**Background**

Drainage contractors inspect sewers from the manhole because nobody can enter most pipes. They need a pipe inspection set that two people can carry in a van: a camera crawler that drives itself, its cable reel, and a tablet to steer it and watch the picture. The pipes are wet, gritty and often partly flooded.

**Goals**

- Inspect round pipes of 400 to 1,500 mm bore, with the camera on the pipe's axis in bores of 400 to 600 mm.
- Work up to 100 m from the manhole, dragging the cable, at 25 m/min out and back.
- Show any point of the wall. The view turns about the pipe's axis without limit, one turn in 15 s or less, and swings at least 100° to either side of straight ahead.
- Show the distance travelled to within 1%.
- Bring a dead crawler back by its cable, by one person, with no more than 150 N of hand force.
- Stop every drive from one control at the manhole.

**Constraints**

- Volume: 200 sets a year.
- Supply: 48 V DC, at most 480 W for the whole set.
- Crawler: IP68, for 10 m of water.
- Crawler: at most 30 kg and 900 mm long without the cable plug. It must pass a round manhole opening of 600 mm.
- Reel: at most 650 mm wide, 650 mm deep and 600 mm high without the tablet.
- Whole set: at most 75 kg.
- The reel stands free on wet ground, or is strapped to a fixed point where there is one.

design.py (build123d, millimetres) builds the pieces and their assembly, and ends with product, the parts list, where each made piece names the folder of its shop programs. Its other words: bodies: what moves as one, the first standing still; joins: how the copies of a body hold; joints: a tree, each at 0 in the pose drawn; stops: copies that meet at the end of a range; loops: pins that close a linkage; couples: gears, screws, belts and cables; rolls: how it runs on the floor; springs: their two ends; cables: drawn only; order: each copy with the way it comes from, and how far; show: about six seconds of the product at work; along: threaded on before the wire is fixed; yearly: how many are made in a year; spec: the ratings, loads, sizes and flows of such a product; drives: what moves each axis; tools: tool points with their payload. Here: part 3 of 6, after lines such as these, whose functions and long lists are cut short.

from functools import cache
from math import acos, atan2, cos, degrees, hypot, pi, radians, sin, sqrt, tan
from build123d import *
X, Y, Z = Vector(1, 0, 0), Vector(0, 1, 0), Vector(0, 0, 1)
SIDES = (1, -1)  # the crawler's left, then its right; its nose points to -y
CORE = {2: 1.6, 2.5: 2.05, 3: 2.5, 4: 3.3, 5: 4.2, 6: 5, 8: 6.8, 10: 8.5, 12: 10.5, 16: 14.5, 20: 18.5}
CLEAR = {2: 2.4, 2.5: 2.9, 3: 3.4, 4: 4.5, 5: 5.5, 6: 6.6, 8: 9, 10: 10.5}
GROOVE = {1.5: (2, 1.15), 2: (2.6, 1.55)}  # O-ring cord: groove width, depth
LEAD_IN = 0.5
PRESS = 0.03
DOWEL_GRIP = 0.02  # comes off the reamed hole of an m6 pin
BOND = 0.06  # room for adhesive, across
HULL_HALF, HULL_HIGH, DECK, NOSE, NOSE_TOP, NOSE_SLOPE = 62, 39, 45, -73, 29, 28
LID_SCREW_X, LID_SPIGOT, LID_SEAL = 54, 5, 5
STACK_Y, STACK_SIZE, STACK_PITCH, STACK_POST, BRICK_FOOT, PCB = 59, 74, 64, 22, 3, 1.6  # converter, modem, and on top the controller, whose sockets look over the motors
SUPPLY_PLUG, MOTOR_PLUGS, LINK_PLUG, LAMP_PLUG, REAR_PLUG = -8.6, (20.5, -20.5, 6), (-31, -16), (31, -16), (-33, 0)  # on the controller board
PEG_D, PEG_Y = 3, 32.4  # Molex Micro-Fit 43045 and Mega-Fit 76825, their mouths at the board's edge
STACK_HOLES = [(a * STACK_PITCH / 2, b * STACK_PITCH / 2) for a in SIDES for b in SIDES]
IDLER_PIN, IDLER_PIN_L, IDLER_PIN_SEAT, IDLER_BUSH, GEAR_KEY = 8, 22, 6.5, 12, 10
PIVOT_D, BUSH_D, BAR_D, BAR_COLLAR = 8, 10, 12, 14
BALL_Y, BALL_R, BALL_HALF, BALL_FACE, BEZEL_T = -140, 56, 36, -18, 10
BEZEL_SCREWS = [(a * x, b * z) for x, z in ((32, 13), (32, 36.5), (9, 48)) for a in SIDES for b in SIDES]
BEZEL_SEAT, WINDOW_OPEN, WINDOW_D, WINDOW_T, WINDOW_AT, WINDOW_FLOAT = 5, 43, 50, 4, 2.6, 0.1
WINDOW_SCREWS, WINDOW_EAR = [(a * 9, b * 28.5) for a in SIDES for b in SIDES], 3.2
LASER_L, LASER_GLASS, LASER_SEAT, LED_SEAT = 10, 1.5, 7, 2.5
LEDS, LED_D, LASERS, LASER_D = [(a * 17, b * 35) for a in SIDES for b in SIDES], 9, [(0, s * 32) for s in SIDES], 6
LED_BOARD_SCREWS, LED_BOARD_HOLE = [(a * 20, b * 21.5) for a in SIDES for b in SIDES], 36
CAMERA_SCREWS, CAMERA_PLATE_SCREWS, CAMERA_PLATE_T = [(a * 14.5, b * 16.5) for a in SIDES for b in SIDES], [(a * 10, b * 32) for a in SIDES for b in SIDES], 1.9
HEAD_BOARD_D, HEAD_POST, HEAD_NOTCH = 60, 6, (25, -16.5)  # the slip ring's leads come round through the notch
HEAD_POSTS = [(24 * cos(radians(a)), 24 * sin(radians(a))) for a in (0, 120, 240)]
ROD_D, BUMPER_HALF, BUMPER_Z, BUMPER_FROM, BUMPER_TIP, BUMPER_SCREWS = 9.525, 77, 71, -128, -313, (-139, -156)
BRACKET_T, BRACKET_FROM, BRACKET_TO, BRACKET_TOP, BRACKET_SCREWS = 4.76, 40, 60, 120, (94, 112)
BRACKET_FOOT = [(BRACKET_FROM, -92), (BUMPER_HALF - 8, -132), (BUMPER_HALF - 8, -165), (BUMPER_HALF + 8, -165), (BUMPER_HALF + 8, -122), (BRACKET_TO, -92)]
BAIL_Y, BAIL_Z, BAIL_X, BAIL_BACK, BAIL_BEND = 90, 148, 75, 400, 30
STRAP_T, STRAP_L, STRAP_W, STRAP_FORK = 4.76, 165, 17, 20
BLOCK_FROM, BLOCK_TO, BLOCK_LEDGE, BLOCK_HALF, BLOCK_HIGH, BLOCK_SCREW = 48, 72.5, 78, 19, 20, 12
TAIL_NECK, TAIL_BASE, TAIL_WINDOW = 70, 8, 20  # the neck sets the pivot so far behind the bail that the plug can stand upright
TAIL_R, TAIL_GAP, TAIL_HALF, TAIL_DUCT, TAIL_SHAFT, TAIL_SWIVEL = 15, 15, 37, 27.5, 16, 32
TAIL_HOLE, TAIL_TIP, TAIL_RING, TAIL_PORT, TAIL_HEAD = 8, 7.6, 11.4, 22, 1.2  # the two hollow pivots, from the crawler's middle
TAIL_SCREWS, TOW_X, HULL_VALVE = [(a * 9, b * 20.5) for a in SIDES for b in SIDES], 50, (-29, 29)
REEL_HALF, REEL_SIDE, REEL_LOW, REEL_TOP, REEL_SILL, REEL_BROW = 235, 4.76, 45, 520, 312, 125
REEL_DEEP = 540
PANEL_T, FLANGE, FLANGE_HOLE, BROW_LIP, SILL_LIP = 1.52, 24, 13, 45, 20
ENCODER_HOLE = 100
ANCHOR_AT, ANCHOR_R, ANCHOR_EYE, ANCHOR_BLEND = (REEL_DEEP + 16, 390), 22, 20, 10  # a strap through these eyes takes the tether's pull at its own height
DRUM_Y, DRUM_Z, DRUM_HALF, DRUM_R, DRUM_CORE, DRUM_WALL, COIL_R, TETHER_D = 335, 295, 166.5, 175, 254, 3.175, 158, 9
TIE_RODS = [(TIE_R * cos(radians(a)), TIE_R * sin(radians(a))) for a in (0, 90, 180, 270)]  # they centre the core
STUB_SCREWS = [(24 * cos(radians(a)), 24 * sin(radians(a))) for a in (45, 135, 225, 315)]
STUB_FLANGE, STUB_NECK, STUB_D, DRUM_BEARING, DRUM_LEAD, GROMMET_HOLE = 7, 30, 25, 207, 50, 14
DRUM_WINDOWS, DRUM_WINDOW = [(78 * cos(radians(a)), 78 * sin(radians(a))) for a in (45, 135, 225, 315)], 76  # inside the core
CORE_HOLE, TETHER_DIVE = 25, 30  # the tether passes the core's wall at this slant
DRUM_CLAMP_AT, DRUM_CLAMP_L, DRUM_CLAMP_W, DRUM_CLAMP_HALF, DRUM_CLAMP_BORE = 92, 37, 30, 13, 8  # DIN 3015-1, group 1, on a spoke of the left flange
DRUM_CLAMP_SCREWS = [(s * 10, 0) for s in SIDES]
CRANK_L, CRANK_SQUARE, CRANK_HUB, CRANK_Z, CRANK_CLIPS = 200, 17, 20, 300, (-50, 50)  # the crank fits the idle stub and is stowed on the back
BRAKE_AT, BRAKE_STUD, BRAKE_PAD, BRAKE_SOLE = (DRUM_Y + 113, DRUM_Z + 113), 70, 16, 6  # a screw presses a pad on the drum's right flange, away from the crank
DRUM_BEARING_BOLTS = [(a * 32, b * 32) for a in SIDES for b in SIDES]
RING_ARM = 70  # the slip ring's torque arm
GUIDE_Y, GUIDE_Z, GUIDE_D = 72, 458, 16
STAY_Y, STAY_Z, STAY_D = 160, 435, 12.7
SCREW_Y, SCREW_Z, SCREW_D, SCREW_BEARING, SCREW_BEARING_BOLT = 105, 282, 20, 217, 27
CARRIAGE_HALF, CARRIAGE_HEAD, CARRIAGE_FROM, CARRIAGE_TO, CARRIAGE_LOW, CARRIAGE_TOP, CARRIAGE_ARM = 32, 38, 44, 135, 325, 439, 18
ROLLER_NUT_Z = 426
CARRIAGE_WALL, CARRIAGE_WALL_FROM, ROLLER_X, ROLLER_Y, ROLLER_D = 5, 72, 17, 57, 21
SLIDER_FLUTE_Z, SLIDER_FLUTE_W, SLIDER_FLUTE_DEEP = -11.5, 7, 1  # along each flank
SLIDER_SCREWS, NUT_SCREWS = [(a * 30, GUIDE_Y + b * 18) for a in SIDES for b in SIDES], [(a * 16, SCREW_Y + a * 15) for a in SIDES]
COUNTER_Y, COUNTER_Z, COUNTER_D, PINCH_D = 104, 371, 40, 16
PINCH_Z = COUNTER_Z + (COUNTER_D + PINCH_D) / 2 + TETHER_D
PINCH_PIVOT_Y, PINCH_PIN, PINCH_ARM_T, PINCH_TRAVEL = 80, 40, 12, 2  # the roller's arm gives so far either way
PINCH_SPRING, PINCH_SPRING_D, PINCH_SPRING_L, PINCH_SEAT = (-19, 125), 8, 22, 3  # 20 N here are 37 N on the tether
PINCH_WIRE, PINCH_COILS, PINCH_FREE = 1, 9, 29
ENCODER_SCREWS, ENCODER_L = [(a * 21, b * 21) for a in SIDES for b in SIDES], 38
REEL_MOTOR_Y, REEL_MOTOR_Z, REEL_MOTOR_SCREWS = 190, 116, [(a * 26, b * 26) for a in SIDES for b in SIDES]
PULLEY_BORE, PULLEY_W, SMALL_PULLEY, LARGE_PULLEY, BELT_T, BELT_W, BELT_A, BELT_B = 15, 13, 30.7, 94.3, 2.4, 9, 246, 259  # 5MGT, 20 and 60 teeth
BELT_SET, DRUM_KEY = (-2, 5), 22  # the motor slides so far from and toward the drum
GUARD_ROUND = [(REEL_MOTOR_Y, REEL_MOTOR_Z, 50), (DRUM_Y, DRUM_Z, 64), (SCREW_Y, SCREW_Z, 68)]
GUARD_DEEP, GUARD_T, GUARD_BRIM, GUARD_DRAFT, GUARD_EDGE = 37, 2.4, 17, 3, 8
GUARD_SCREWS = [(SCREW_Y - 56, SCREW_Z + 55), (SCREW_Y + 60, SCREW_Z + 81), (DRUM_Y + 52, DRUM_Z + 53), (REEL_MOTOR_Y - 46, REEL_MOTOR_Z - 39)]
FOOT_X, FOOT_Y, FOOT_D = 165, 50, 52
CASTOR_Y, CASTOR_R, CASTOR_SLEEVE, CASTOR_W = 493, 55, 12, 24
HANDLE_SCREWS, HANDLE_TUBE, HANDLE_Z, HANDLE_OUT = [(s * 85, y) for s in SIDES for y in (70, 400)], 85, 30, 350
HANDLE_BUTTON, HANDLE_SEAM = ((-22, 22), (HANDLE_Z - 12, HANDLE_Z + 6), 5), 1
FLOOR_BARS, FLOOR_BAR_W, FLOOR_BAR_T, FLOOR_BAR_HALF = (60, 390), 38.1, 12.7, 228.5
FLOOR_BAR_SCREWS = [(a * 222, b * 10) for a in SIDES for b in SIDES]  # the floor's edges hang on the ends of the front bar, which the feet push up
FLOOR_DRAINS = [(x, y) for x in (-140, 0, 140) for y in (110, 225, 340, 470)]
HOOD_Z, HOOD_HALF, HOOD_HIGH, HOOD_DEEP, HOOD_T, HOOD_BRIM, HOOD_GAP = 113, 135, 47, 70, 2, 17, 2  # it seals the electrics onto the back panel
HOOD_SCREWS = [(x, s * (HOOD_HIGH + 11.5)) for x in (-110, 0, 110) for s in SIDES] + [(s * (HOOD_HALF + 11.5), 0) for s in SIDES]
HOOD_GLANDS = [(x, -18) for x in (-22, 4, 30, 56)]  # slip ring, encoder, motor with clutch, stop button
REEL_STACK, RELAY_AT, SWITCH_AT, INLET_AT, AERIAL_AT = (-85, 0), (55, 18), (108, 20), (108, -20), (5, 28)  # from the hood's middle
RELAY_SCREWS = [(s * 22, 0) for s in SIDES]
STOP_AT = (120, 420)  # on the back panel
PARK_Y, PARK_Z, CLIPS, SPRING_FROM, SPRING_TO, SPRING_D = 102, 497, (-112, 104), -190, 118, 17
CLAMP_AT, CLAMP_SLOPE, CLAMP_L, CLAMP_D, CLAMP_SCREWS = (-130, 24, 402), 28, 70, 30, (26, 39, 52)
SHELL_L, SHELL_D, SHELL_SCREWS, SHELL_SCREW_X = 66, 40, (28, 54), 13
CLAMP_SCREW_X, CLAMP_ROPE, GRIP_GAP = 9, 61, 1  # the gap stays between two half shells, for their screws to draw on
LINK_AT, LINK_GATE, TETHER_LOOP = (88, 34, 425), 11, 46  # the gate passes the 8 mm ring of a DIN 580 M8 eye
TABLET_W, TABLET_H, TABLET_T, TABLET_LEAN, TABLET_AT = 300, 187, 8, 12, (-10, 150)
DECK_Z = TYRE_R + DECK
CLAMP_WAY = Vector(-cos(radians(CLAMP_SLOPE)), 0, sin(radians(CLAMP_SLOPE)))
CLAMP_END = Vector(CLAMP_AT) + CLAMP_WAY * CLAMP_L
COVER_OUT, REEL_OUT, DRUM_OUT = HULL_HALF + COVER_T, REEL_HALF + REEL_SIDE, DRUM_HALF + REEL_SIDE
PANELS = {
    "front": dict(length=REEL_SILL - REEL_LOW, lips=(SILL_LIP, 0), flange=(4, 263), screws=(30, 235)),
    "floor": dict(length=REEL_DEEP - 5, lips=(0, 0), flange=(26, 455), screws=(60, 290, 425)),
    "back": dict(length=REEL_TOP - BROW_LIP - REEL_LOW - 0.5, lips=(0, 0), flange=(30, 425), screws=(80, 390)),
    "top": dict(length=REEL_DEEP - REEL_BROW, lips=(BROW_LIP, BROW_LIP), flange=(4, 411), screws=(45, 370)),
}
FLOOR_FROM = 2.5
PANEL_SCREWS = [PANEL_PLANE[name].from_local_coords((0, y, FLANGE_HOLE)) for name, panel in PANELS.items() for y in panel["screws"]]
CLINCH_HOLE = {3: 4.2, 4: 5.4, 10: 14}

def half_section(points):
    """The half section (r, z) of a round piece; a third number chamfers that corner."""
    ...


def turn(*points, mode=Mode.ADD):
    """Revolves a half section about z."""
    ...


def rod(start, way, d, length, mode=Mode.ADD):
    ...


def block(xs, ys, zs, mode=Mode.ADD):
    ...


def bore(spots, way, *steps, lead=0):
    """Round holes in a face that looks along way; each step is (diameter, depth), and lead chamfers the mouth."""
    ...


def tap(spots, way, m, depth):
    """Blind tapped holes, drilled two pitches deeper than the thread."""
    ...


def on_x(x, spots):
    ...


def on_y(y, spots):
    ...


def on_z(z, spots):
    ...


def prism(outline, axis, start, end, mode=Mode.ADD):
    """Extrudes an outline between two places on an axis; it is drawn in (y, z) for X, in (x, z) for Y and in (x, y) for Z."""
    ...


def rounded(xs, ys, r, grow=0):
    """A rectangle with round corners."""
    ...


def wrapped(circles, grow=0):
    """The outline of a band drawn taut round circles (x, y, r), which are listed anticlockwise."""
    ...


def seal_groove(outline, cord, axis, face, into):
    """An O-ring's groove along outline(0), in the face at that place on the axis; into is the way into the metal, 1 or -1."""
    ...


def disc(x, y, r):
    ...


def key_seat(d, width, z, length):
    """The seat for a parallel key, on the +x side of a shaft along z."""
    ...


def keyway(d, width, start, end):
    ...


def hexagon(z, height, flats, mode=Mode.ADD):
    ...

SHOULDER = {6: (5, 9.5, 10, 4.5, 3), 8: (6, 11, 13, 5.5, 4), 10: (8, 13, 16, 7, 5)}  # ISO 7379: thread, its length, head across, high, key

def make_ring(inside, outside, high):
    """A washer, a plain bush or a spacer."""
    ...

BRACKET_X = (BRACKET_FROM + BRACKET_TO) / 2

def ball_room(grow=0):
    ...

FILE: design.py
WINDOW_BACK = BEZEL_T - WINDOW_AT - WINDOW_T - WINDOW_FLOAT
WINDOW_GLAND = WINDOW_D + 2 * GROOVE[1.5][1]


def window_ring_outline(grow=0):
    with BuildSketch() as outline:
        Circle(WINDOW_GLAND / 2 + grow)
        add([wrapped([(x / 2, y / 2, WINDOW_EAR), (x, y, WINDOW_EAR)], grow) for x, y in WINDOW_SCREWS])
        fillet([v for v in outline.vertices() if abs(hypot(v.X, v.Y) - WINDOW_GLAND / 2 - grow) < 0.01 and abs(v.Y) > 1], 2.5 - grow)
    return outline.sketch


@cache
def make_bezel():
    """The front of the ball; its back is z = 0."""
    edge = 3.5
    with BuildSketch() as slab:
        Polygon((-BALL_HALF, 0), (BALL_HALF, 0), (BALL_HALF, BEZEL_T - edge), (BALL_HALF - edge, BEZEL_T), (edge - BALL_HALF, BEZEL_T), (-BALL_HALF, BEZEL_T - edge), align=None)
    with BuildPart() as bezel:
        with Locations((0, 0, BALL_FACE)):
            Sphere(BALL_R)
        prism(slab.sketch, Y, -BALL_R, BALL_R, Mode.INTERSECT)
        prism(window_ring_outline(), Z, 0, WINDOW_BACK, Mode.SUBTRACT)
        # the O-ring lies round the window's edge, where no load on the glass changes its squeeze
        bore([(0, 0, WINDOW_BACK)], -Z, (WINDOW_GLAND, GROOVE[1.5][0]), (WINDOW_D + 0.1, WINDOW_T + WINDOW_FLOAT), (WINDOW_OPEN, BEZEL_T))
        bore(on_z(BEZEL_T, LEDS), Z, (LED_D, BEZEL_T - LED_SEAT), (6.5, BEZEL_T), lead=1.5)
        bore(on_z(BEZEL_T, LASERS), Z, (LASER_D, LASER_GLASS + 0.3), (3.5, BEZEL_T), lead=0.3)
        bore(on_z(0, LASERS), -Z, (LASER_D, LASER_SEAT))
        tap(on_z(WINDOW_BACK, WINDOW_SCREWS), -Z, 2, 4.3)
        bore(on_z(BEZEL_T, BEZEL_SCREWS), Z, (5, BEZEL_T - BEZEL_SEAT), (2.7, BEZEL_T))
        tap(on_z(0, LED_BOARD_SCREWS), -Z, 2.5, 5.5)
    return bezel.part


@cache
def make_window_ring():
    """Bears the water's load on the window, on screws of its own."""
    with BuildPart() as ring:
        prism(window_ring_outline(-0.1), Z, 0.1, WINDOW_BACK)
        bore([(0, 0, 0)], -Z, (LED_BOARD_HOLE, WINDOW_BACK))
        bore(on_z(0, WINDOW_SCREWS), -Z, (4.2, 2.1), (2.2, WINDOW_BACK))
    return ring.part


@cache
def make_led_lens():
    with BuildPart() as lens:
        turn((0, 0), ((LED_D - BOND) / 2, 0), ((LED_D - BOND) / 2, 6), (3.6, 6), (1.5, 3.5), (0, 4.5))
    return lens.part


@cache
def make_led_board():
    with BuildPart() as board:
        prism(ball_room(-0.6), Z, 0, PCB)
        bore([(0, 0, PCB)], Z, (LED_BOARD_HOLE, PCB))
        bore(on_z(PCB, LASERS), Z, (LASER_D + 1, PCB))
        bore(on_z(PCB, LED_BOARD_SCREWS), Z, (2.7, PCB))
    return board.part


@cache
def make_camera_plate():
    with BuildPart() as plate:
        with BuildSketch():
            RectangleRounded(38, 74, 7)
            Circle(16.5, mode=Mode.SUBTRACT)
            with Locations(*CAMERA_SCREWS):
                Circle(CLEAR[2] / 2, mode=Mode.SUBTRACT)
            with Locations(*CAMERA_PLATE_SCREWS):
                Circle(CLEAR[2.5] / 2, mode=Mode.SUBTRACT)
        extrude(amount=CAMERA_PLATE_T)
    return plate.part


@cache
def make_camera_block():
    """A 10x zoom block camera that looks along +z."""
    with BuildPart() as camera:
        prism(rounded((-18, 18), (-20, 20), 2), Z, -45, 0)
        turn((0, 0), (16, 0), (16, 15, 0.5), (13, 15), (11, 13), (0, 14))
        bore(on_z(0, CAMERA_SCREWS), Z, (2, 5))
    return camera.part


@cache
def make_head_board():
    with BuildPart() as board:
        rod((0, 0, 0), Z, HEAD_BOARD_D, PCB)
        bore([(*HEAD_NOTCH, PCB)], Z, (10, PCB))
        bore(on_z(PCB, HEAD_POSTS), Z, (3.2, PCB))
    return board.part


# ================================================================ boards and modules
@cache
def make_controller_board():
    with BuildPart() as board:
        block((-STACK_SIZE / 2, STACK_SIZE / 2), (-STACK_SIZE / 2, STACK_SIZE / 2), (0, PCB))
        bore(on_z(PCB, STACK_HOLES), Z, (3.2, PCB))
        bore([(x, PEG_Y, PCB) for x in (SUPPLY_PLUG, *MOTOR_PLUGS)], Z, (PEG_D, PCB))
    return board.part


@cache
def make_module(foot, high):
    """A converter, modem or router on the controller's hole pattern. Its flying leads leave toward +y, and their plugs reach above the stack."""
    with BuildPart() as module:
        prism(rounded((-STACK_SIZE / 2, STACK_SIZE / 2), (-STACK_SIZE / 2, STACK_SIZE / 2), 3), Z, 0, foot)
        block((-26, 26), (-30, 22), (foot, high))
        for s in SIDES:
            block((s * 5, s * 21), (22, 30), (foot, high - 1))
        bore(on_z(foot, STACK_HOLES), Z, (3.2, foot))
    return module.part


# ================================================================ bumper, bail and tail
def bent_rod(corners, radius):
    with BuildLine() as line:
        FilletPolyline(*corners, radius=radius)
    with BuildSketch(Plane(corners[0], z_dir=Vector(corners[1]) - Vector(corners[0]))) as section:
        Circle(ROD_D / 2)
    sweep(section.sketch, line.wire())


@cache
def make_bumper():
    with BuildPart() as bumper:
        with BuildLine() as line:
            Line((BUMPER_HALF, BUMPER_FROM), (BUMPER_HALF, BUMPER_TIP + BUMPER_HALF))
            ThreePointArc((BUMPER_HALF, BUMPER_TIP + BUMPER_HALF), (0, BUMPER_TIP), (-BUMPER_HALF, BUMPER_TIP + BUMPER_HALF))
            Line((-BUMPER_HALF, BUMPER_TIP + BUMPER_HALF), (-BUMPER_HALF, BUMPER_FROM))
        with BuildSketch(Plane((BUMPER_HALF, BUMPER_FROM, 0), z_dir=Y)):
            Circle(ROD_D / 2)
        sweep(path=line.wire())
        bore([(s * BUMPER_HALF, y, ROD_D) for s in SIDES for y in BUMPER_SCREWS], Z, (4, 2 * ROD_D))
    return bumper.part


BRACKET_LOW = BUMPER_Z + ROD_D / 2


def bracket_foot():
    with BuildSketch() as foot:
        Polygon((BRACKET_FROM, NOSE - 2 * BRACKET_T), *BRACKET_FOOT, (BRACKET_TO, NOSE - 2 * BRACKET_T), align=None)
        fillet([v for v in foot.vertices() if v.Y < NOSE - 3 * BRACKET_T], 7)
        with Locations(*[(BUMPER_HALF, y) for y in BUMPER_SCREWS]):
            Circle(CLEAR[4] / 2, mode=Mode.SUBTRACT)
    return foot.sketch


def bracket_upright():
    with BuildSketch() as upright:
        with Locations((BRACKET_FROM, BRACKET_LOW + 2 * BRACKET_T)):
            Rectangle(BRACKET_TO - BRACKET_FROM, BRACKET_TOP - BRACKET_LOW - 2 * BRACKET_T, align=Align.MIN)
        fillet(upright.vertices().group_by(Axis.Y)[-1], 4)
        with Locations(*[(BRACKET_X, z) for z in BRACKET_SCREWS]):
            Circle(CLEAR[5] / 2, mode=Mode.SUBTRACT)
    return upright.sketch


def bend_section(centre, t, toward):
    """A quarter bend of inside radius t, whose outside faces the corner toward (1 or -1, 1 or -1)."""
    with BuildSketch() as section:
        with Locations(centre):
            Circle(2 * t)
            Circle(t, mode=Mode.SUBTRACT)
            with Locations((toward[0] * t, toward[1] * t)):
                Rectangle(2 * t, 2 * t, mode=Mode.INTERSECT)
    return section.sketch


@cache
def make_left_bracket():
    t = BRACKET_T
    with BuildPart() as bracket:
        prism(bracket_foot(), Z, BRACKET_LOW, BRACKET_LOW + t)
        prism(bend_section((NOSE - 2 * t, BRACKET_LOW + 2 * t), t, (1, -1)), X, BRACKET_FROM, BRACKET_TO)
        prism(bracket_upright(), Y, NOSE - t, NOSE)
    return bracket.part


@cache
def make_right_bracket():
    with BuildPart() as bracket:
        add(mirror(make_left_bracket(), Plane.YZ, mode=Mode.PRIVATE))
    return bracket.part


@cache
def make_bail_block():
    """It stands on the lid at z = 0. Its ledge stops the bail level and upright, and the arm lands on its top 1 degree past the lift's range."""
    pivot = BAIL_Z - DECK_Z
    with BuildPart() as lug:
        prism(rounded((BLOCK_FROM, BLOCK_LEDGE), (-BLOCK_HALF, BLOCK_HALF), 1), Z, 0, pivot - STRAP_W / 2)
        prism(rounded((BLOCK_FROM, BLOCK_TO), (-BLOCK_HALF, BLOCK_HALF), 1.5), Z, 0, BLOCK_HIGH)
        chamfer(lug.edges().group_by(Axis.Z)[-1], 1)
        bore([(LID_SCREW_X, s * BLOCK_SCREW, BLOCK_HIGH) for s in SIDES], Z, (8, BLOCK_HIGH - 13), (CLEAR[4], BLOCK_HIGH))
        tap([(BLOCK_TO, 0, pivot)], X, 6, 13)
    return lug.part


@cache
def make_bail_strap():
    """Level, its edge lies on the block's ledge; upright, its heel does. The rod is welded into the fork."""
    half = STRAP_W / 2
    with BuildPart() as strap:
        with BuildSketch() as outline:
            Polygon((0, 0.5 - half), (4, -half), (STRAP_L, -half), (STRAP_L, half), (14, half), (-2, BLOCK_HALF), (-half, BLOCK_HALF), (-half, 4), (0.5 - half, 0), align=None)
            fillet([v for v in outline.vertices() if v.Y > half + 1], 2)
            Circle(half - 0.5)
            with Locations((STRAP_L, 0)):
                Rectangle(2 * STRAP_FORK, ROD_D + 0.2, mode=Mode.SUBTRACT)
        extrude(amount=STRAP_T)
        bore([(0, 0, STRAP_T)], Z, (PIVOT_D, STRAP_T))
    return strap.part


BAIL_CORNERS = [(s * BAIL_X, y, 0) for s, y in ((1, BAIL_Y + STRAP_L - STRAP_FORK), (1, BAIL_BACK), (-1, BAIL_BACK), (-1, BAIL_Y + STRAP_L - STRAP_FORK))]


@cache
def make_bail_rod():
    with BuildPart() as bail:
        bent_rod(BAIL_CORNERS, BAIL_BEND)
    return bail.part


def duct_seal_line(grow):
    return disc(TAIL_DUCT, 0, 5.75 + grow)

@cache
def make_tail_seat():
    """The fork for the tether's swivel; its origin lies on the pivot. The cores are threaded out through the left port, then down the duct."""
    base, deck = -TAIL_R - TAIL_NECK, -TAIL_R - 0.05
    with BuildPart() as seat:
        (x, z), corner = TAIL_SCREWS[0], (TAIL_HALF - 3, TAIL_R)
        right = [(x, -z, 6), (corner[0], -corner[1], 3), (*corner, 3), (x, z, 6)]
        prism(wrapped(right + [(-u, -v, r) for u, v, r in right]), Y, base, base + TAIL_BASE)
        block((-TAIL_HALF, TAIL_HALF), (base, 0), (-TAIL_R, TAIL_R))
        rod((-TAIL_HALF, 0, 0), X, 2 * TAIL_R, 2 * TAIL_HALF)
        block((-TAIL_GAP, TAIL_GAP), (deck, TAIL_R), (-TAIL_R, TAIL_R), Mode.SUBTRACT)
        prism(rounded((-TAIL_WINDOW, TAIL_WINDOW), (base + TAIL_BASE + 2, deck - TAIL_BASE), 7), Z, -TAIL_R, TAIL_R, Mode.SUBTRACT)
        for s in SIDES:
            bore([(s * TAIL_HALF, 0, 0)], X * s, (20, 7.5), (CORE[20], TAIL_HALF - TAIL_PORT))
            bore([(s * TAIL_PORT, 0, 0)], X * s, (TAIL_SHAFT, TAIL_PORT), lead=0.6)
        bore(on_y(base, TAIL_SCREWS), -Y, (CLEAR[4], TAIL_BASE))
        bore([(TAIL_DUCT, base, 0)], -Y, (TAIL_HOLE, -base - 7))
        seal_groove(duct_seal_line, 1.5, Y, base, 1)
    return seat.part


@cache
def make_tail_shaft():
    """One goes in from either side, as far as its head; its O-ring crosses no hole on the way."""
    fixed, running, head, (width, depth) = (TAIL_SHAFT + PRESS) / 2, (TAIL_SHAFT - 0.06) / 2, TAIL_PORT + TAIL_HEAD, GROOVE[2]
    with BuildPart() as shaft:
        turn((TAIL_HOLE / 2, TAIL_TIP), (running, TAIL_TIP, 1), (running, TAIL_RING - width / 2), (running - depth, TAIL_RING - width / 2), (running - depth, TAIL_RING + width / 2), (running, TAIL_RING + width / 2),
             (running, TAIL_GAP), (fixed, TAIL_GAP + 0.5), (fixed, TAIL_PORT), (9, TAIL_PORT), (9, head), (TAIL_HOLE / 2, head))
    return shaft.part


@cache
def make_port_plug():
    with BuildPart() as plug:
        turn((0, -5), (10, -5, 0.8), (10, 0), (12, 0), (12, 3, 0.8), (0, 3))
        hexagon(-2, 5, 8, Mode.SUBTRACT)
    return plug.part


@cache
def make_tail_swivel():
    """Its square heel stops it level, its flat top upright."""
    half = TAIL_GAP - 0.3
    with BuildPart() as swivel:
        with BuildSketch(Plane.YZ) as outline:
            with Locations((-TAIL_R, -TAIL_R)):
                Rectangle(TAIL_R + TAIL_SWIVEL, 2 * TAIL_R, align=Align.MIN)
            fillet([v for v in outline.vertices() if v.X < 0 and v.Y > 0], TAIL_R)
        extrude(amount=half, both=True)
        for s in SIDES:
            bore([(s * half, 0, 0)], X * s, (TAIL_SHAFT, half), lead=1)
        bore([(0, TAIL_SWIVEL, 0)], Y, (16, 13), (CORE[16], TAIL_SWIVEL))
    return swivel.part


@cache
def make_socket():
    """A watertight six-pole bulkhead socket with an M16 stem and a keyway."""
    with BuildPart() as socket:
        turn((0, -10), (8, -10), (8, 0), (12, 0), (12, 22, 0.8), (9.2, 22), (9.2, 9), (0, 9))
        hexagon(0, 5, 25)
        block((9, 10.4), (-1, 1), (10, 22), Mode.SUBTRACT)
        with PolarLocations(5, 6):
            Cylinder(0.8, 17, align=(Align.CENTER, Align.CENTER, Align.MIN))
    return socket.part


@cache
def make_eye_bolt():
    """DIN 580 M8."""
    with BuildPart() as eye:
        turn((0, -13), (4, -13, 0.8), (4, 0), (10, 0), (9, 6), (0, 6))
        with Locations((0, 0, 18.5)):
            Torus(14, 4, rotation=(90, 0, 0))
    return eye.part


# ================================================================ reel: box
def turned_about(centre, spots):
    return [(centre[0] + a, centre[1] + b) for a, b in spots]


DRUM_BOLTS = turned_about((DRUM_Y, DRUM_Z), DRUM_BEARING_BOLTS)
SCREW_BOLTS = [(SCREW_Y, SCREW_Z + s * SCREW_BEARING_BOLT) for s in SIDES]
FLOOR_BOLTS = turned_about((0, FLOOR_BARS[0]), FLOOR_BAR_SCREWS)
REEL_MOTOR_BOLTS = turned_about((REEL_MOTOR_Y, REEL_MOTOR_Z), REEL_MOTOR_SCREWS)


def reel_side():
    """What both sides share, drawn in the reel's y and z."""
    with BuildSketch() as outline:
        Polygon((0, REEL_LOW), (REEL_DEEP, REEL_LOW), (REEL_DEEP, REEL_TOP), (58, REEL_TOP), (0, 385), align=None)
        fillet([v for v in outline.vertices() if 50 < v.X < 60], 95)
        fillet([v for v in outline.vertices() if v.X < 1 and v.Y > REEL_SILL], 300)
        fillet([v for v in outline.vertices() if v.X > REEL_DEEP - 1 or v.Y < REEL_LOW + 1], 4)
        add(wrapped([(REEL_DEEP - ANCHOR_R, ANCHOR_AT[1], ANCHOR_R), (*ANCHOR_AT, ANCHOR_R)]))
        fillet([v for v in outline.vertices() if abs(v.X - REEL_DEEP) < 0.01 and abs(v.Y - ANCHOR_AT[1]) < ANCHOR_R + 1], ANCHOR_BLEND)
        for spots, d in (([(p.Y, p.Z) for p in PANEL_SCREWS], CLEAR[4] + 0.5), (DRUM_BOLTS + [(CASTOR_Y, CASTOR_R)], CLEAR[8]), (SCREW_BOLTS + [(GUIDE_Y, GUIDE_Z), (STAY_Y, STAY_Z)], CLEAR[6]), ([ANCHOR_AT], ANCHOR_EYE)):
            with Locations(*spots):
                Circle(d / 2, mode=Mode.SUBTRACT)
    extrude(outline.sketch, REEL_SIDE, dir=Z)


@cache
def make_left_side():
    with BuildPart() as side:
        reel_side()
        for spot, d in (((DRUM_Y, DRUM_Z + RING_ARM), CLEAR[5]), ((DRUM_Y, DRUM_Z), STUB_D + 5), ((COUNTER_Y, COUNTER_Z), ENCODER_HOLE)):
            bore([(*spot, REEL_SIDE)], Z, (d, REEL_SIDE))
    return side.part


@cache
def make_right_side():
    with BuildPart() as side:
        reel_side()
        for spots, d in (([(DRUM_Y, DRUM_Z)], STUB_D + 5), ([(SCREW_Y, SCREW_Z)], SCREW_D), (GUARD_SCREWS, CLEAR[4] + 0.5), ([BRAKE_AT], CLINCH_HOLE[10])):
            bore(on_z(REEL_SIDE, spots), Z, (d, REEL_SIDE))
        belt_way = Vector(DRUM_Y - REEL_MOTOR_Y, DRUM_Z - REEL_MOTOR_Z).normalized()
        for spot, d in (((REEL_MOTOR_Y, REEL_MOTOR_Z), 41), *((bolt, CLEAR[5]) for bolt in REEL_MOTOR_BOLTS)):  # slots that set the belt's tension
            prism(wrapped([(*tuple(Vector(spot) + belt_way * shift)[:2], d / 2) for shift in BELT_SET]), Z, 0, REEL_SIDE, Mode.SUBTRACT)
    return side.part


def panel_holes(name):
    """The holes (x, y, d) in a panel's face."""
    if name == "floor":
        holes = [(s * FOOT_X, FOOT_Y, CLEAR[8]) for s in SIDES] + [(*p, CLEAR[5]) for p in HANDLE_SCREWS + FLOOR_BOLTS] + [(*p, 10) for p in FLOOR_DRAINS]
        return [(x, y - FLOOR_FROM, d) for x, y, d in holes]
    if name == "back":
        holes = [(*SWITCH_AT, 19.2), (*INLET_AT, 20.2), (*AERIAL_AT, 12.2)] + [(*p, CLINCH_HOLE[3]) for p in turned_about(REEL_STACK, STACK_HOLES)]
        holes += [(*p, CLINCH_HOLE[4]) for p in turned_about(RELAY_AT, RELAY_SCREWS) + HOOD_SCREWS]
        holes = [(x, z + HOOD_Z, d) for x, z, d in holes] + [(*STOP_AT, 22.3)] + [(x, CRANK_Z, CLEAR[4]) for x in CRANK_CLIPS]
        return [(x, z - REEL_LOW, d) for x, z, d in holes]
    return []


def tray(name):
    """A panel with its outside on z = 0 and its flanges up, bent at a radius of one thickness."""
    panel, t = PANELS[name], PANEL_T
    (start, end), length, half = panel["lips"], panel["length"], REEL_HALF - 2 * t
    block((-half, half), (2 * t * bool(start), length - 2 * t * bool(end)), (0, t))
    for s in SIDES:
        prism(bend_section((s * half, 2 * t), t, (s, -1)), Y, *panel["flange"])
        block((s * (half + t), s * REEL_HALF), panel["flange"], (2 * t, FLANGE))
        bore([(s * REEL_HALF, y, FLANGE_HOLE) for y in panel["screws"]], X * s, (CLINCH_HOLE[4], t))
    for lip, edge, s in ((start, 0, -1), (end, length, 1)):
        if lip:
            prism(bend_section((edge - s * 2 * t, 2 * t), t, (s, -1)), X, -half + 0.2, half - 0.2)
            block((-half + 0.2, half - 0.2), (edge - s * t, edge), (2 * t, lip))
    for x, y, d in panel_holes(name):
        rod((x, y, 0), Z, d, t, Mode.SUBTRACT)


@cache
def make_front_panel():
    with BuildPart() as panel:
        tray("front")
    return panel.part


@cache
def make_floor_panel():
    with BuildPart() as panel:
        tray("floor")
    return panel.part


@cache
def make_back_panel():
    with BuildPart() as panel:
        tray("back")
    return panel.part


@cache
def make_top_panel():
    with BuildPart() as panel:
        tray("top")
        bore([(x, PANELS["top"]["length"], REEL_TOP - PARK_Z) for x in CLIPS], Y, (CLEAR[4], PANEL_T))
    return panel.part


FLOOR_BAR_HOLES = [(s * FOOT_X, FOOT_Y - FLOOR_BARS[0], CLEAR[8]) for s in SIDES] + [(s * HANDLE_TUBE, HANDLE_SCREWS[0][1] - FLOOR_BARS[0], CLEAR[5]) for s in SIDES]


@cache
def make_floor_bar():
    """Takes the load of feet and handle across the thin floor, to its sides"""
    with BuildPart() as bar:
        block((-FLOOR_BAR_HALF, FLOOR_BAR_HALF), (-FLOOR_BAR_W / 2, FLOOR_BAR_W / 2), (0, FLOOR_BAR_T))
        for x, y, d in FLOOR_BAR_HOLES:
            bore([(x, y, FLOOR_BAR_T)], Z, (d, FLOOR_BAR_T))
        bore(on_z(FLOOR_BAR_T, FLOOR_BAR_SCREWS), Z, (5, FLOOR_BAR_T))
    return bar.part


def shell_form(outline, deep, out):
    """The inside (out = 0) or outside (out = its wall) of a vacuum-formed cover that stands on outline(0) at z = 0."""
    high, slope = deep + out, tan(radians(GUARD_DRAFT))
    with BuildPart() as form:
        loft([Location((0, 0, z)) * outline(out - z * slope) for z in (0, high)], ruled=True)
        fillet(form.edges().group_by(Axis.Z)[-1], GUARD_EDGE + out)
    return form.part


def guard_form(out):
    return shell_form(lambda grow: wrapped(GUARD_ROUND, grow), GUARD_DEEP, out)


@cache
def make_belt_guard():
    with BuildPart() as guard:
        add(guard_form(GUARD_T))
        prism(wrapped(GUARD_ROUND, GUARD_BRIM), Z, 0, GUARD_T)
        add(guard_form(0), mode=Mode.SUBTRACT)
        bore(on_z(GUARD_T, GUARD_SCREWS), Z, (CLEAR[4] + 0.5, GUARD_T))
    return guard.part


@cache
def make_foot():
    with BuildPart() as foot:
        turn((0, -REEL_LOW), (FOOT_D / 2 - 3, -REEL_LOW), (FOOT_D / 2, 0), (0, 0))
        fillet(foot.edges().group_by(Axis.Z)[0], 12)
        bore([(0, 0, 0)], Z, (8, 18))
    return foot.part


@cache
def make_castor():
    with BuildPart() as wheel:
        bore_r, hub = CASTOR_SLEEVE / 2 + 0.1, CASTOR_W - 0.6
        turn((bore_r, 0), (12, 0), (12, 4), (CASTOR_R - 12, 4), (CASTOR_R - 12, 1), (CASTOR_R, 1, 4), (CASTOR_R, 23, 4), (CASTOR_R - 12, 23), (CASTOR_R - 12, 19), (12, 19), (12, hub), (bore_r, hub))
    return wheel.part


@cache
def make_handle_sleeve():
    """The fixed half of a telescopic trolley handle, under the floor."""
    with BuildPart() as sleeve:
        for s in SIDES:
            rod((s * HANDLE_TUBE, 40, HANDLE_Z), Y, 18, 440)
        for y in {y for _, y in HANDLE_SCREWS}:
            block((-HANDLE_TUBE - 12, HANDLE_TUBE + 12), (y - 10, y + 10), (HANDLE_Z - 10, REEL_LOW))
        for s in SIDES:
            rod((s * HANDLE_TUBE, 40, HANDLE_Z), Y, 14.2, 430, Mode.SUBTRACT)
        bore(on_z(REEL_LOW, HANDLE_SCREWS), Z, (5, 7.5))
    return sleeve.part


@cache
def make_handle_grip():
    with BuildPart() as grip:
        prism(wrapped([(-92, HANDLE_Z - 1, 15.5), (92, HANDLE_Z - 1, 15.5)]), Y, 4, 40)
        fillet(grip.edges().group_by(Axis.Y)[0], 9)
        prism(rounded(*HANDLE_BUTTON, HANDLE_SEAM), Y, 1, 10, Mode.SUBTRACT)
        prism(rounded(*HANDLE_BUTTON), Y, 1, 14)  # release button
        for s in SIDES:
            rod((s * HANDLE_TUBE, 40, HANDLE_Z), Y, 14, 425)
    return grip.part


# ================================================================ reel: drum and drive
DRUM_CLAMP_BOLTS = turned_about((DRUM_CLAMP_AT, 0), DRUM_CLAMP_SCREWS)


@cache
def make_drum_flange():
    with BuildPart() as flange:
        with BuildSketch():
            Circle(DRUM_R)
            for spots, d in ((TIE_RODS, CLEAR[8] - 0.5), (STUB_SCREWS + DRUM_CLAMP_BOLTS, CLEAR[6]), ([(0, 0)], STUB_D + 0.2), ([(DRUM_LEAD, 0)], GROMMET_HOLE), (DRUM_WINDOWS, DRUM_WINDOW)):
                with Locations(*spots):
                    Circle(d / 2, mode=Mode.SUBTRACT)
        extrude(amount=REEL_SIDE)
    return flange.part


@cache
def make_grommet():
    """Lines the hole through which the tether's cores reach the slip ring"""
    neck, lip = GROMMET_HOLE / 2, GROMMET_HOLE / 2 + 2
    with BuildPart() as grommet:
        turn((4, -3), (neck - 0.5, -3), (neck + 0.5, -0.5), (neck + 0.5, 0), (neck, 0), (neck, REEL_SIDE), (lip, REEL_SIDE), (lip, REEL_SIDE + 2, 0.8), (4, REEL_SIDE + 2))
    return grommet.part


@cache
def make_drum_clamp():
    """Two of them, which meet at z = 0, squeeze the tether's inner end"""
    with BuildPart() as clamp:
        prism(rounded((-DRUM_CLAMP_L / 2, DRUM_CLAMP_L / 2), (-DRUM_CLAMP_W / 2, DRUM_CLAMP_W / 2), 2), Z, 0, DRUM_CLAMP_HALF)
        for s in SIDES:
            bore([(0, s * DRUM_CLAMP_W / 2, 0)], Y * s, (DRUM_CLAMP_BORE, DRUM_CLAMP_W / 2), lead=1)
        bore(on_z(DRUM_CLAMP_HALF, DRUM_CLAMP_SCREWS), Z, (CLEAR[6], DRUM_CLAMP_HALF))
    return clamp.part


CORE_HOLE_AT = 20 - DRUM_HALF


@cache
def make_drum_core():
    with BuildPart() as core:
        turn((DRUM_CORE / 2 - DRUM_WALL, -DRUM_HALF), (DRUM_CORE / 2, -DRUM_HALF), (DRUM_CORE / 2, DRUM_HALF), (DRUM_CORE / 2 - DRUM_WALL, DRUM_HALF))
        rod((0, 0, CORE_HOLE_AT), X + Y, CORE_HOLE, DRUM_CORE, Mode.SUBTRACT)  # the tether's inner end comes through
    return core.part


@cache
def make_tie_rod():
    with BuildPart() as tie:
        turn((0, 0), (4, 0, 0.6), (4, -2 * DRUM_OUT - 22, 0.6), (0, -2 * DRUM_OUT - 22))
    return tie.part


def drum_stub(*end):
    """Along z, measured from the reel's middle."""
    flange = DRUM_OUT + STUB_FLANGE
    turn((0, DRUM_HALF + 0.5), (STUB_D / 2, DRUM_HALF + 0.5, LEAD_IN), (STUB_D / 2, DRUM_OUT), (32.5, DRUM_OUT, LEAD_IN), (32.5, flange, LEAD_IN), (STUB_NECK / 2, flange), (STUB_NECK / 2, DRUM_BEARING, LEAD_IN), (STUB_D / 2, DRUM_BEARING), *end)
    bore(on_z(flange, STUB_SCREWS), Z, (6, STUB_FLANGE))


CRANK_SEAT = REEL_OUT + 10  # the crank's arm passes 7 over the bolt heads


@cache
def make_idle_stub():
    """It ends outside the box in a square for the hand crank"""
    with BuildSketch() as flats:
        Circle(STUB_D)
        RectangleRounded(CRANK_SQUARE - 0.1, CRANK_SQUARE - 0.1, 1.5, mode=Mode.SUBTRACT)
    with BuildPart() as stub:
        drum_stub((STUB_D / 2, CRANK_SEAT + CRANK_HUB, 2.5), (0, CRANK_SEAT + CRANK_HUB))
        prism(flats.sketch, Z, CRANK_SEAT, CRANK_SEAT + CRANK_HUB, Mode.SUBTRACT)
    return stub.part


@cache
def make_crank():
    with BuildPart() as crank:
        rod((0, 0, 0), X, SPRING_D, CRANK_L)
        rod((0, 0, -CRANK_HUB / 2), Z, 34, CRANK_HUB)
        rod((CRANK_L, 0, CRANK_HUB / 2), -Z, 22, CRANK_HUB + 80)
        fillet(crank.edges().group_by(Axis.Z)[0], 8)
        Box(CRANK_SQUARE, CRANK_SQUARE, CRANK_HUB, mode=Mode.SUBTRACT)
    return crank.part


@cache
def make_brake_knob():
    """Lightly set it keeps the free drum from overrunning; tight, it locks it"""
    with BuildPart() as knob:
        turn((0, -BRAKE_STUD), (5, -BRAKE_STUD, 1), (5, 0), (10, 0), (10, 10), (25, 12, 1.5), (25, 24, 2), (0, 24))
        with PolarLocations(28, 6):
            Cylinder(8, 60, mode=Mode.SUBTRACT)
    return knob.part


@cache
def make_brake_pad():
    with BuildPart() as pad:
        turn((0, 0), (12.5, 0, 1), (12.5, BRAKE_SOLE), (9, BRAKE_PAD), (5, BRAKE_PAD), (5, BRAKE_SOLE), (0, BRAKE_SOLE))
    return pad.part


PULLEY_END = BELT_B + PULLEY_W


@cache
def make_drive_stub():
    with BuildPart() as stub:
        drum_stub((STUB_D / 2, BELT_A, 1), (PULLEY_BORE / 2, BELT_A), (PULLEY_BORE / 2, PULLEY_END, LEAD_IN), (0, PULLEY_END))
        key_seat(PULLEY_BORE, 5, BELT_B - 1, DRUM_KEY)
    return stub.part


@cache
def make_tether_coil():
    """120 m of tether as it lies on the drum."""
    turns = int(2 * DRUM_HALF / TETHER_D)
    edge = lambda k: (k - turns / 2) * (TETHER_D - 0.01)
    with BuildPart() as coil:
        with BuildSketch(Plane.XZ):
            with BuildLine():
                for k in range(turns):
                    ThreePointArc((COIL_R - 3.5, edge(k)), (COIL_R, edge(k + 0.5)), (COIL_R - 3.5, edge(k + 1)))
                Polyline((COIL_R - 3.5, edge(turns)), (DRUM_CORE / 2, edge(turns)), (DRUM_CORE / 2, edge(0)), (COIL_R - 3.5, edge(0)))
            make_face()
        revolve(axis=Axis.Z)
    return coil.part


@cache
def make_collar(inside, outside, high, m):
    """The turning ring of a bearing unit or slip ring, with the hole for its set screw toward -x."""
    with BuildPart() as collar:
        add(make_ring(inside + 0.02, outside, high))
        rod((0, 0, m - 0.5), -X, m, outside, Mode.SUBTRACT)
    return collar.part


@cache
def make_drum_bearing():
    """A round flanged bearing unit; it stands on the side plate at z = 0."""
    with BuildPart() as unit:
        turn((17.3, 3), (26, 3), (26, 0), (55, 0), (55, 8, 1), (34, 8), (34, 21, 2), (17.3, 21))
        bore(on_z(8, DRUM_BEARING_BOLTS), Z, (CLEAR[8], 8))
    return unit.part


@cache
def make_screw_bearing():
    """A two-bolt flanged bearing unit."""
    with BuildPart() as unit:
        prism(wrapped([(-SCREW_BEARING_BOLT, 0, 8), (0, 0, 19)]), Z, 0, 6)
        prism(wrapped([(0, 0, 19), (SCREW_BEARING_BOLT, 0, 8)]), Z, 0, 6)
        rod((0, 0, 0), Z, 36, 13)
        rod((0, 0, 0), Z, 21.6, 13, Mode.SUBTRACT)
        bore([(s * SCREW_BEARING_BOLT, 0, 6) for s in SIDES], Z, (CLEAR[6], 6))
    return unit.part


@cache
def make_drum_slip_ring():
    """The stator of a through-bore slip ring, with its torque arm to the side plate."""
    start = DRUM_OUT + STUB_FLANGE + 6
    with BuildPart() as stator:
        turn((19.2, start), (39, start, 1), (39, DRUM_BEARING - 2, 1), (19.2, DRUM_BEARING - 2))
        block((30, RING_ARM + 6), (-6, 6), (DRUM_BEARING - 6, DRUM_BEARING - 2))
        rod((RING_ARM, 0, DRUM_BEARING - 2), Z, 11, REEL_HALF - DRUM_BEARING + 2)
        bore([(RING_ARM, 0, REEL_HALF)], Z, (5, 12))
    return stator.part


@cache
def make_pulley(d):
    with BuildPart() as pulley:
        rod((0, 0, 0), Z, d, PULLEY_W)
        for z in (0, PULLEY_W - 1) if d == SMALL_PULLEY else ():
            rod((0, 0, z), Z, d + 6, 1)
        rod((0, 0, 0), Z, PULLEY_BORE + 0.02, PULLEY_W, Mode.SUBTRACT)
        keyway(PULLEY_BORE, 5, 0, PULLEY_W)
        rod((0, 0, PULLEY_W / 2), -X, 4, d, Mode.SUBTRACT)
    return pulley.part


@cache
def make_belt(small, large):
    wheels = [(*small, SMALL_PULLEY / 2), (*large, LARGE_PULLEY / 2)]
    with BuildPart() as belt:
        prism(wrapped(wheels, BELT_T), Z, (PULLEY_W - BELT_W) / 2, (PULLEY_W + BELT_W) / 2)
        prism(wrapped(wheels), Z, 0, PULLEY_W, Mode.SUBTRACT)
    return belt.part


@cache
def make_reel_motor():
    with BuildPart() as case:
        turn((0, -190), (28, -190, 2), (28, -100), (31, -100), (31, 0), (20, 0), (20, 3), (0, 3))
        prism(rounded((-33, 33), (-33, 33), 6), Z, -10, 0)
        bore(on_z(0, REEL_MOTOR_SCREWS), Z, (5, 10))
        bore([(0, 0, 3)], Z, (18.2, 20))
    return case.part


@cache
def make_reel_motor_shaft():
    seat = BELT_A - REEL_HALF
    with BuildPart() as shaft:
        turn((0, -16.8), (9, -16.8), (9, seat), (PULLEY_BORE / 2, seat), (PULLEY_BORE / 2, seat + PULLEY_W, LEAD_IN), (0, seat + PULLEY_W))
        key_seat(PULLEY_BORE, 5, seat + PULLEY_W / 2, GEAR_KEY)
    return shaft.part


# ================================================================ reel: level winder
@cache
def make_guide_rod():
    with BuildPart() as guide:
        turn((0, -REEL_HALF), (GUIDE_D / 2, -REEL_HALF, 0.8), (GUIDE_D / 2, REEL_HALF, 0.8), (0, REEL_HALF))
        for s in SIDES:
            bore([(0, 0, s * REEL_HALF)], Z * s, (6, 15))
    return guide.part


@cache
def make_stay_rod():
    """Ties the two sides together behind the guide rod, and carries the encoder's lead."""
    with BuildPart() as stay:
        turn((0, -REEL_HALF), (STAY_D / 2, -REEL_HALF), (STAY_D / 2, REEL_HALF), (0, REEL_HALF))
        for s in SIDES:
            tap([(0, 0, s * REEL_HALF)], Z * s, 6, 13)
    return stay.part


@cache
def make_slider():
    """SC16LUU, its origin on the rod."""
    low = CARRIAGE_TOP - GUIDE_Z
    with BuildSketch() as section:
        Polygon((-25, low), (25, low), (25, 6), (22, 13.5), (13, 13.5), (10, 19.5), (-10, 19.5), (-13, 13.5), (-22, 13.5), (-25, 6), align=None)
        Circle(GUIDE_D / 2 + 0.02, mode=Mode.SUBTRACT)
        with Locations(*[(s * 25, SLIDER_FLUTE_Z) for s in SIDES]):
            Rectangle(2 * SLIDER_FLUTE_DEEP, SLIDER_FLUTE_W, mode=Mode.SUBTRACT)
    with BuildPart() as slider:
        prism(section.sketch, X, -45, 45)
        bore([(x, y - GUIDE_Y, 13.5) for x, y in SLIDER_SCREWS], Z, (CLEAR[4], 13.5 - low))
        bore([(0, -25, -1)], -Y, (6, 4), lead=1.5)  # grease port
    return slider.part


@cache
def make_reversing_screw():
    r, seat = SCREW_D / 2, PULLEY_BORE / 2
    with BuildPart() as screw:
        turn((0, 3 - REEL_HALF), (seat, 3 - REEL_HALF, LEAD_IN), (seat, -SCREW_BEARING), (r, -SCREW_BEARING, 1), (r, SCREW_BEARING, 1), (seat, SCREW_BEARING), (seat, PULLEY_END, LEAD_IN), (0, PULLEY_END))
        key_seat(PULLEY_BORE, 5, BELT_B + PULLEY_W / 2, GEAR_KEY)
    return screw.part


@cache
def make_pawl_nut():
    with BuildPart() as nut:
        block((-25, 25), (SCREW_Y - 21, SCREW_Y + 21), (SCREW_Z - 20, CARRIAGE_LOW))
        rod((-25, SCREW_Y, SCREW_Z), X, SCREW_D + 0.2, 50, Mode.SUBTRACT)
        bore(on_z(CARRIAGE_LOW, NUT_SCREWS), Z, (CLEAR[5], CARRIAGE_LOW - SCREW_Z + 20))
    return nut.part


WINDOW_LOW, WINDOW_HIGH, CARRIAGE_STEP = CARRIAGE_LOW + CARRIAGE_ARM, CARRIAGE_TOP - CARRIAGE_ARM, CARRIAGE_TOP - 12
ROLLERS = [(s * ROLLER_X, ROLLER_Y) for s in SIDES]


@cache
def make_carriage():
    inside = CARRIAGE_HALF - CARRIAGE_WALL
    with BuildSketch() as front:
        Polygon(*[(s * x, z) for s in SIDES for x, z in ((CARRIAGE_HALF, CARRIAGE_LOW), (CARRIAGE_HALF, CARRIAGE_STEP), (CARRIAGE_HEAD, CARRIAGE_STEP), (CARRIAGE_HEAD, CARRIAGE_TOP))[::s]], align=None)
        fillet([v for v in front.vertices() if abs(v.Y - CARRIAGE_STEP) > 1], 2)
        add(rounded((-inside, inside), (WINDOW_LOW, WINDOW_HIGH), 6.5), mode=Mode.SUBTRACT)
    with BuildPart() as carriage:
        prism(front.sketch, Y, CARRIAGE_FROM, CARRIAGE_TO)
        block((-CARRIAGE_HEAD, CARRIAGE_HEAD), (CARRIAGE_FROM, CARRIAGE_WALL_FROM), (WINDOW_LOW, WINDOW_HIGH), Mode.SUBTRACT)
        tap(on_z(CARRIAGE_TOP, SLIDER_SCREWS), Z, 4, 9)
        tap(on_z(CARRIAGE_LOW, NUT_SCREWS), -Z, 5, 12)
        bore(on_z(CARRIAGE_LOW, ROLLERS), -Z, (CLEAR[6], CARRIAGE_ARM))
        bore(on_z(CARRIAGE_TOP, ROLLERS), Z, (CLEAR[6], CARRIAGE_ARM))
        prism(rounded((-ROLLER_X - 9, ROLLER_X + 9), (ROLLER_NUT_Z, ROLLER_NUT_Z + 9), 2.5), Y, CARRIAGE_FROM, ROLLER_Y + 8, Mode.SUBTRACT)  # for the rollers' nuts
        bore([(-CARRIAGE_HALF, COUNTER_Y, COUNTER_Z)], -X, (20.2, CARRIAGE_WALL))
        bore(on_x(-CARRIAGE_HALF, turned_about((COUNTER_Y, COUNTER_Z), ENCODER_SCREWS)), -X, (3, CARRIAGE_WALL + 1))
        bore([(CARRIAGE_HALF, COUNTER_Y, COUNTER_Z)], X, (BUSH_D, CARRIAGE_WALL))
        bore([(-CARRIAGE_HALF, PINCH_PIVOT_Y, PINCH_Z)], -X, (5, CARRIAGE_WALL))
        bore([(CARRIAGE_HALF, PINCH_PIVOT_Y, PINCH_Z)], X, (SHOULDER[6][2] + 0.5, CARRIAGE_WALL))  # lets the pinch arm's pivot in
        bore([(CARRIAGE_HALF, COUNTER_Y, PINCH_Z)], X, (SHOULDER[6][2] + 2 * PINCH_TRAVEL, CARRIAGE_WALL + 1))  # stops the head of the roller's axle
        bore([(*PINCH_SPRING, CARRIAGE_TOP)], Z, (10, 10), (CORE[10], CARRIAGE_ARM + 2))
    return carriage.part


ROLLER_L, ROLLER_BORE = WINDOW_HIGH - WINDOW_LOW - 0.8, 8.3


@cache
def make_roller():
    with BuildPart() as roller:
        turn((ROLLER_BORE / 2, 0), (6, 0), (ROLLER_D / 2, 2), (ROLLER_D / 2, ROLLER_L - 2), (6, ROLLER_L), (ROLLER_BORE / 2, ROLLER_L))
    return roller.part


@cache
def make_counter_wheel():
    """Measures the tether with its knurled rim. The encoder's shaft carries the end toward -z, a pin in a bush the other."""
    end = CARRIAGE_HALF - CARRIAGE_WALL - 1.3
    with BuildPart() as wheel:
        turn((4.01, -22, 0.3), (10, -22, LEAD_IN), (10, -10), (COUNTER_D / 2, -10, 1), (COUNTER_D / 2, 10, 1), (7, 10), (7, end, LEAD_IN), (4 - DOWEL_GRIP / 2, end, 0.3), (4 - DOWEL_GRIP / 2, 0), (4.01, 0))
        rod((0, 0, -16), X, 4, 11, Mode.SUBTRACT)
    return wheel.part


PINCH_CHEEK = CARRIAGE_HALF - CARRIAGE_WALL - PINCH_PIN


@cache
def make_pinch_arm():
    """A long hub on the pivot, which is its x axis, and a cheek for the roller's axle and the spring"""
    r, start, end = PINCH_ARM_T / 2, CARRIAGE_WALL - CARRIAGE_HALF + 0.25, PINCH_SPRING[1] - PINCH_PIVOT_Y + 6
    with BuildSketch() as outline:
        Polygon((start, -r), (start + PINCH_PIN - 0.5, -r), (start + PINCH_PIN - 0.5, r), (PINCH_CHEEK, r), (PINCH_CHEEK, end), (start + 2, end), (start, r), align=None)
        fillet([v for v in outline.vertices() if abs(v.X - PINCH_CHEEK) < 0.01 or v.Y > end - 1], 4)
    with BuildPart() as arm:
        prism(outline.sketch, Z, -r, r)
        bore([(start, 0, 0)], -X, (6.02, PINCH_PIN))
        bore([(PINCH_CHEEK, COUNTER_Y - PINCH_PIVOT_Y, 0)], X, (5, PINCH_CHEEK - start))
        bore([(PINCH_SPRING[0], PINCH_SPRING[1] - PINCH_PIVOT_Y, r)], Z, (CORE[10], r - PINCH_SEAT))
    return arm.part


@cache
def make_pinch_spring():
    r = PINCH_SPRING_D / 2
    with BuildPart() as spring:
        turn((r - PINCH_WIRE, 0), (r, 0), (r, PINCH_SPRING_L), (r - PINCH_WIRE, PINCH_SPRING_L))
    return spring.part


@cache
def make_pinch_roller():
    with BuildPart() as roller:
        turn((3.05, 0), (5, 0), (5, 15), (PINCH_D / 2, 15, 1), (PINCH_D / 2, 39.5, 1), (3.05, 39.5))
    return roller.part


@cache
def make_encoder():
    with BuildPart() as case:
        turn((0, -ENCODER_L), (24, -ENCODER_L, 2), (24, 0), (10, 0), (10, 3), (0, 3))
        prism(rounded((-25, 25), (-25, 25), 4), Z, -3, 0)
        bore(on_z(0, ENCODER_SCREWS), Z, (CLEAR[3], 3))
        bore([(0, 0, 3)], Z, (8.1, 11))
    return case.part


# ================================================================ reel: the tether's end
GRIP_SEAT, GRIP_THREAD = 5, 8  # from the split to a half shell's screw heads, and to the end of its threads


def half_shell(x, screws, r):
    """Keeps the half toward +y, with M4 heads on its +x side and threads on its -x side: two make a pair."""
    bore([(x, r, z) for z in screws], Y, (8, r - GRIP_SEAT), (CLEAR[4], r))
    bore([(-x, r, z) for z in screws], Y, (CLEAR[4], r - GRIP_THREAD), (4, r))
    block((-r, r), (-r, GRIP_GAP / 2), (0, 100), Mode.SUBTRACT)


@cache
def make_tether_end():
    guard = Vector(SPRING_FROM, PARK_Y, PARK_Z)
    with BuildPart() as end:
        with BuildLine() as way:
            Line(CLAMP_AT, CLAMP_END)
            Bezier(CLAMP_END, CLAMP_END + CLAMP_WAY * TETHER_LOOP, guard - X * TETHER_LOOP, guard)
            Line(guard, (SPRING_TO + SHELL_L - 5, PARK_Y, PARK_Z))
        with BuildSketch(Plane(CLAMP_AT, z_dir=CLAMP_WAY)):
            Circle(TETHER_D / 2)
        sweep(path=way.wire())
    return end.part


def clamp_section():
    r, inside = CLAMP_D / 2, TETHER_D / 2
    return half_section([(inside, 0, LEAD_IN), (inside + 2.5, 0), (r, 19), (r, CLAMP_L - 9), (r - 3, CLAMP_L), (inside, CLAMP_L, LEAD_IN)])


def shell_section():
    r, inside = SHELL_D / 2, SPRING_D / 2
    return half_section([(inside, 0, LEAD_IN), (inside + 2, 0), (r, 20), (r, 37), (r - 2, 37), (r - 2, 45), (r, 45), (r, SHELL_L, 2.5), (inside, SHELL_L, LEAD_IN)])


@cache
def make_cable_clamp():
    """Two of them squeeze the tether, and hand its pull to the wire ropes."""
    r, section = CLAMP_D / 2, clamp_section()
    with BuildPart() as clamp:
        revolve(section, Axis.Z)
        half_shell(CLAMP_SCREW_X, CLAMP_SCREWS, r)
        bore([(s * CLAMP_SCREW_X, r, CLAMP_ROPE) for s in SIDES], Y, (3, r))  # a wire rope is looped through
    return clamp.part


@cache
def make_plug_shell():
    """Two of them grip the spring guard at one end and the plug at the other."""
    r, section = SHELL_D / 2, shell_section()
    with BuildPart() as shell:
        revolve(section, Axis.Z)
        half_shell(SHELL_SCREW_X, SHELL_SCREWS, r)
    return shell.part

@cache
def make_plug():
    with BuildPart() as plug:
        turn((TETHER_D / 2, -25), (SPRING_D / 2, -25), (SPRING_D / 2, 0), (13, 0), (13, 5), (16, 5, 1), (16, 22, 1), (9, 22), (9, 33), (7.5, 33), (7.5, 26), (0, 26), (0, -5), (TETHER_D / 2, -5))
        with PolarLocations(16, 24):
            with Locations((0, 0, 13.5)):
                Box(1.2, 1.2, 20, mode=Mode.SUBTRACT)
    return plug.part


@cache
def make_spring_guard():
    length, r, pitch = SPRING_TO - SPRING_FROM + 20, SPRING_D / 2, 4
    ribs = [p for k in range(int(length / pitch)) for p in ((r - 0.9, k * pitch), (r, k * pitch + 1.2), (r, k * pitch + pitch - 1.2))]
    with BuildPart() as guard:
        turn((r - 2.5, 0), *ribs, (r - 0.9, length), (r - 2.5, length))
    return guard.part


@cache
def make_clip():
    """A spring tool clip; its back is y = 0 and it opens toward -y."""
    stand = REEL_BROW - PARK_Y
    with BuildSketch() as section:
        with Locations((-stand, 0)):
            Circle(SPRING_D / 2 + 0.8)
        with Locations((-stand / 2, 0)):
            Rectangle(stand, 13)
        with Locations((-stand, 0)):
            Circle(SPRING_D / 2, mode=Mode.SUBTRACT)
        with Locations((-stand - 0.8, 0)):
            Rectangle(2 * stand, 11.4, mode=Mode.SUBTRACT)
        with Locations((-stand - SPRING_D / 2, 0)):
            Rectangle(SPRING_D, 14, mode=Mode.SUBTRACT)
    with BuildPart() as clip:
        prism(section.sketch, X, -7, 7)
        bore([(0, 0, 0)], Y, (CLEAR[4], 1))
    return clip.part


@cache
def make_quick_link():
    path = wrapped([(0, -17, 8.5), (0, 17, 8.5)]).wire()
    with BuildPart() as link:
        with BuildSketch(Plane(path @ 0, z_dir=path % 0)):
            Circle(2.2)
        sweep(path=path)
        rod((8.5, -2, 0), Y, 8, 17)
        rod((8.5, -2, 0), -Y, 8, LINK_GATE, Mode.SUBTRACT)
    return link.part


# ================================================================ reel: electrics and tablet, the electrics
@cache
def make_panel_part(hole, outside, proud, deep):
    """A round switch or socket: its collar lies on z = 0 and its threaded body passes through the panel."""
    with BuildPart() as part:
        turn((0, -deep), (hole / 2, -deep), (hole / 2, 0), (hole / 2 + 3, 0), (hole / 2 + 3, proud / 2), (outside / 2, proud / 2 + 0.1), (outside / 2, proud, proud / 8), (0, proud))
    return part.part


@cache
def make_panel_nut(d):
    with BuildPart() as nut:
        hexagon(0, 4, d + 5)
        rod((0, 0, 0), Z, d, 4, Mode.SUBTRACT)
    return nut.part


@cache
def make_relay():
    with BuildPart() as relay:
        block((-28, 28), (-8, 8), (0, 2))
        block((-16, 16), (-16, 16), (0, 34))
        bore(on_z(2, RELAY_SCREWS), Z, (CLEAR[4], 2))
    return relay.part


def hood_outline(grow=0):
    return rounded((-HOOD_HALF, HOOD_HALF), (-HOOD_HIGH, HOOD_HIGH), 14, grow)


@cache
def make_hood():
    """Keeps the wet tether's drip and spray off the electrics; its brim bottoms on the clinch nuts."""
    with BuildPart() as hood:
        add(shell_form(hood_outline, HOOD_DEEP, HOOD_T))
        prism(hood_outline(HOOD_BRIM), Z, 0, HOOD_T)
        add(shell_form(hood_outline, HOOD_DEEP, 0), mode=Mode.SUBTRACT)
        bore(on_z(HOOD_T, HOOD_SCREWS), Z, (CLEAR[4] + 0.5, HOOD_T))
        bore(on_z(HOOD_DEEP + HOOD_T, HOOD_GLANDS), Z, (12.3, HOOD_T))
    return hood.part


@cache
def make_hood_gasket():
    """Foam strip, 3 thick before the hood presses it."""
    with BuildPart() as gasket:
        prism(hood_outline(7), Z, 0, 3)
        prism(hood_outline(1), Z, 0, 3, Mode.SUBTRACT)
    return gasket.part


TABLET_PLANE = Plane((0, 0, 0), X, (0, -cos(radians(TABLET_LEAN)), sin(radians(TABLET_LEAN))))
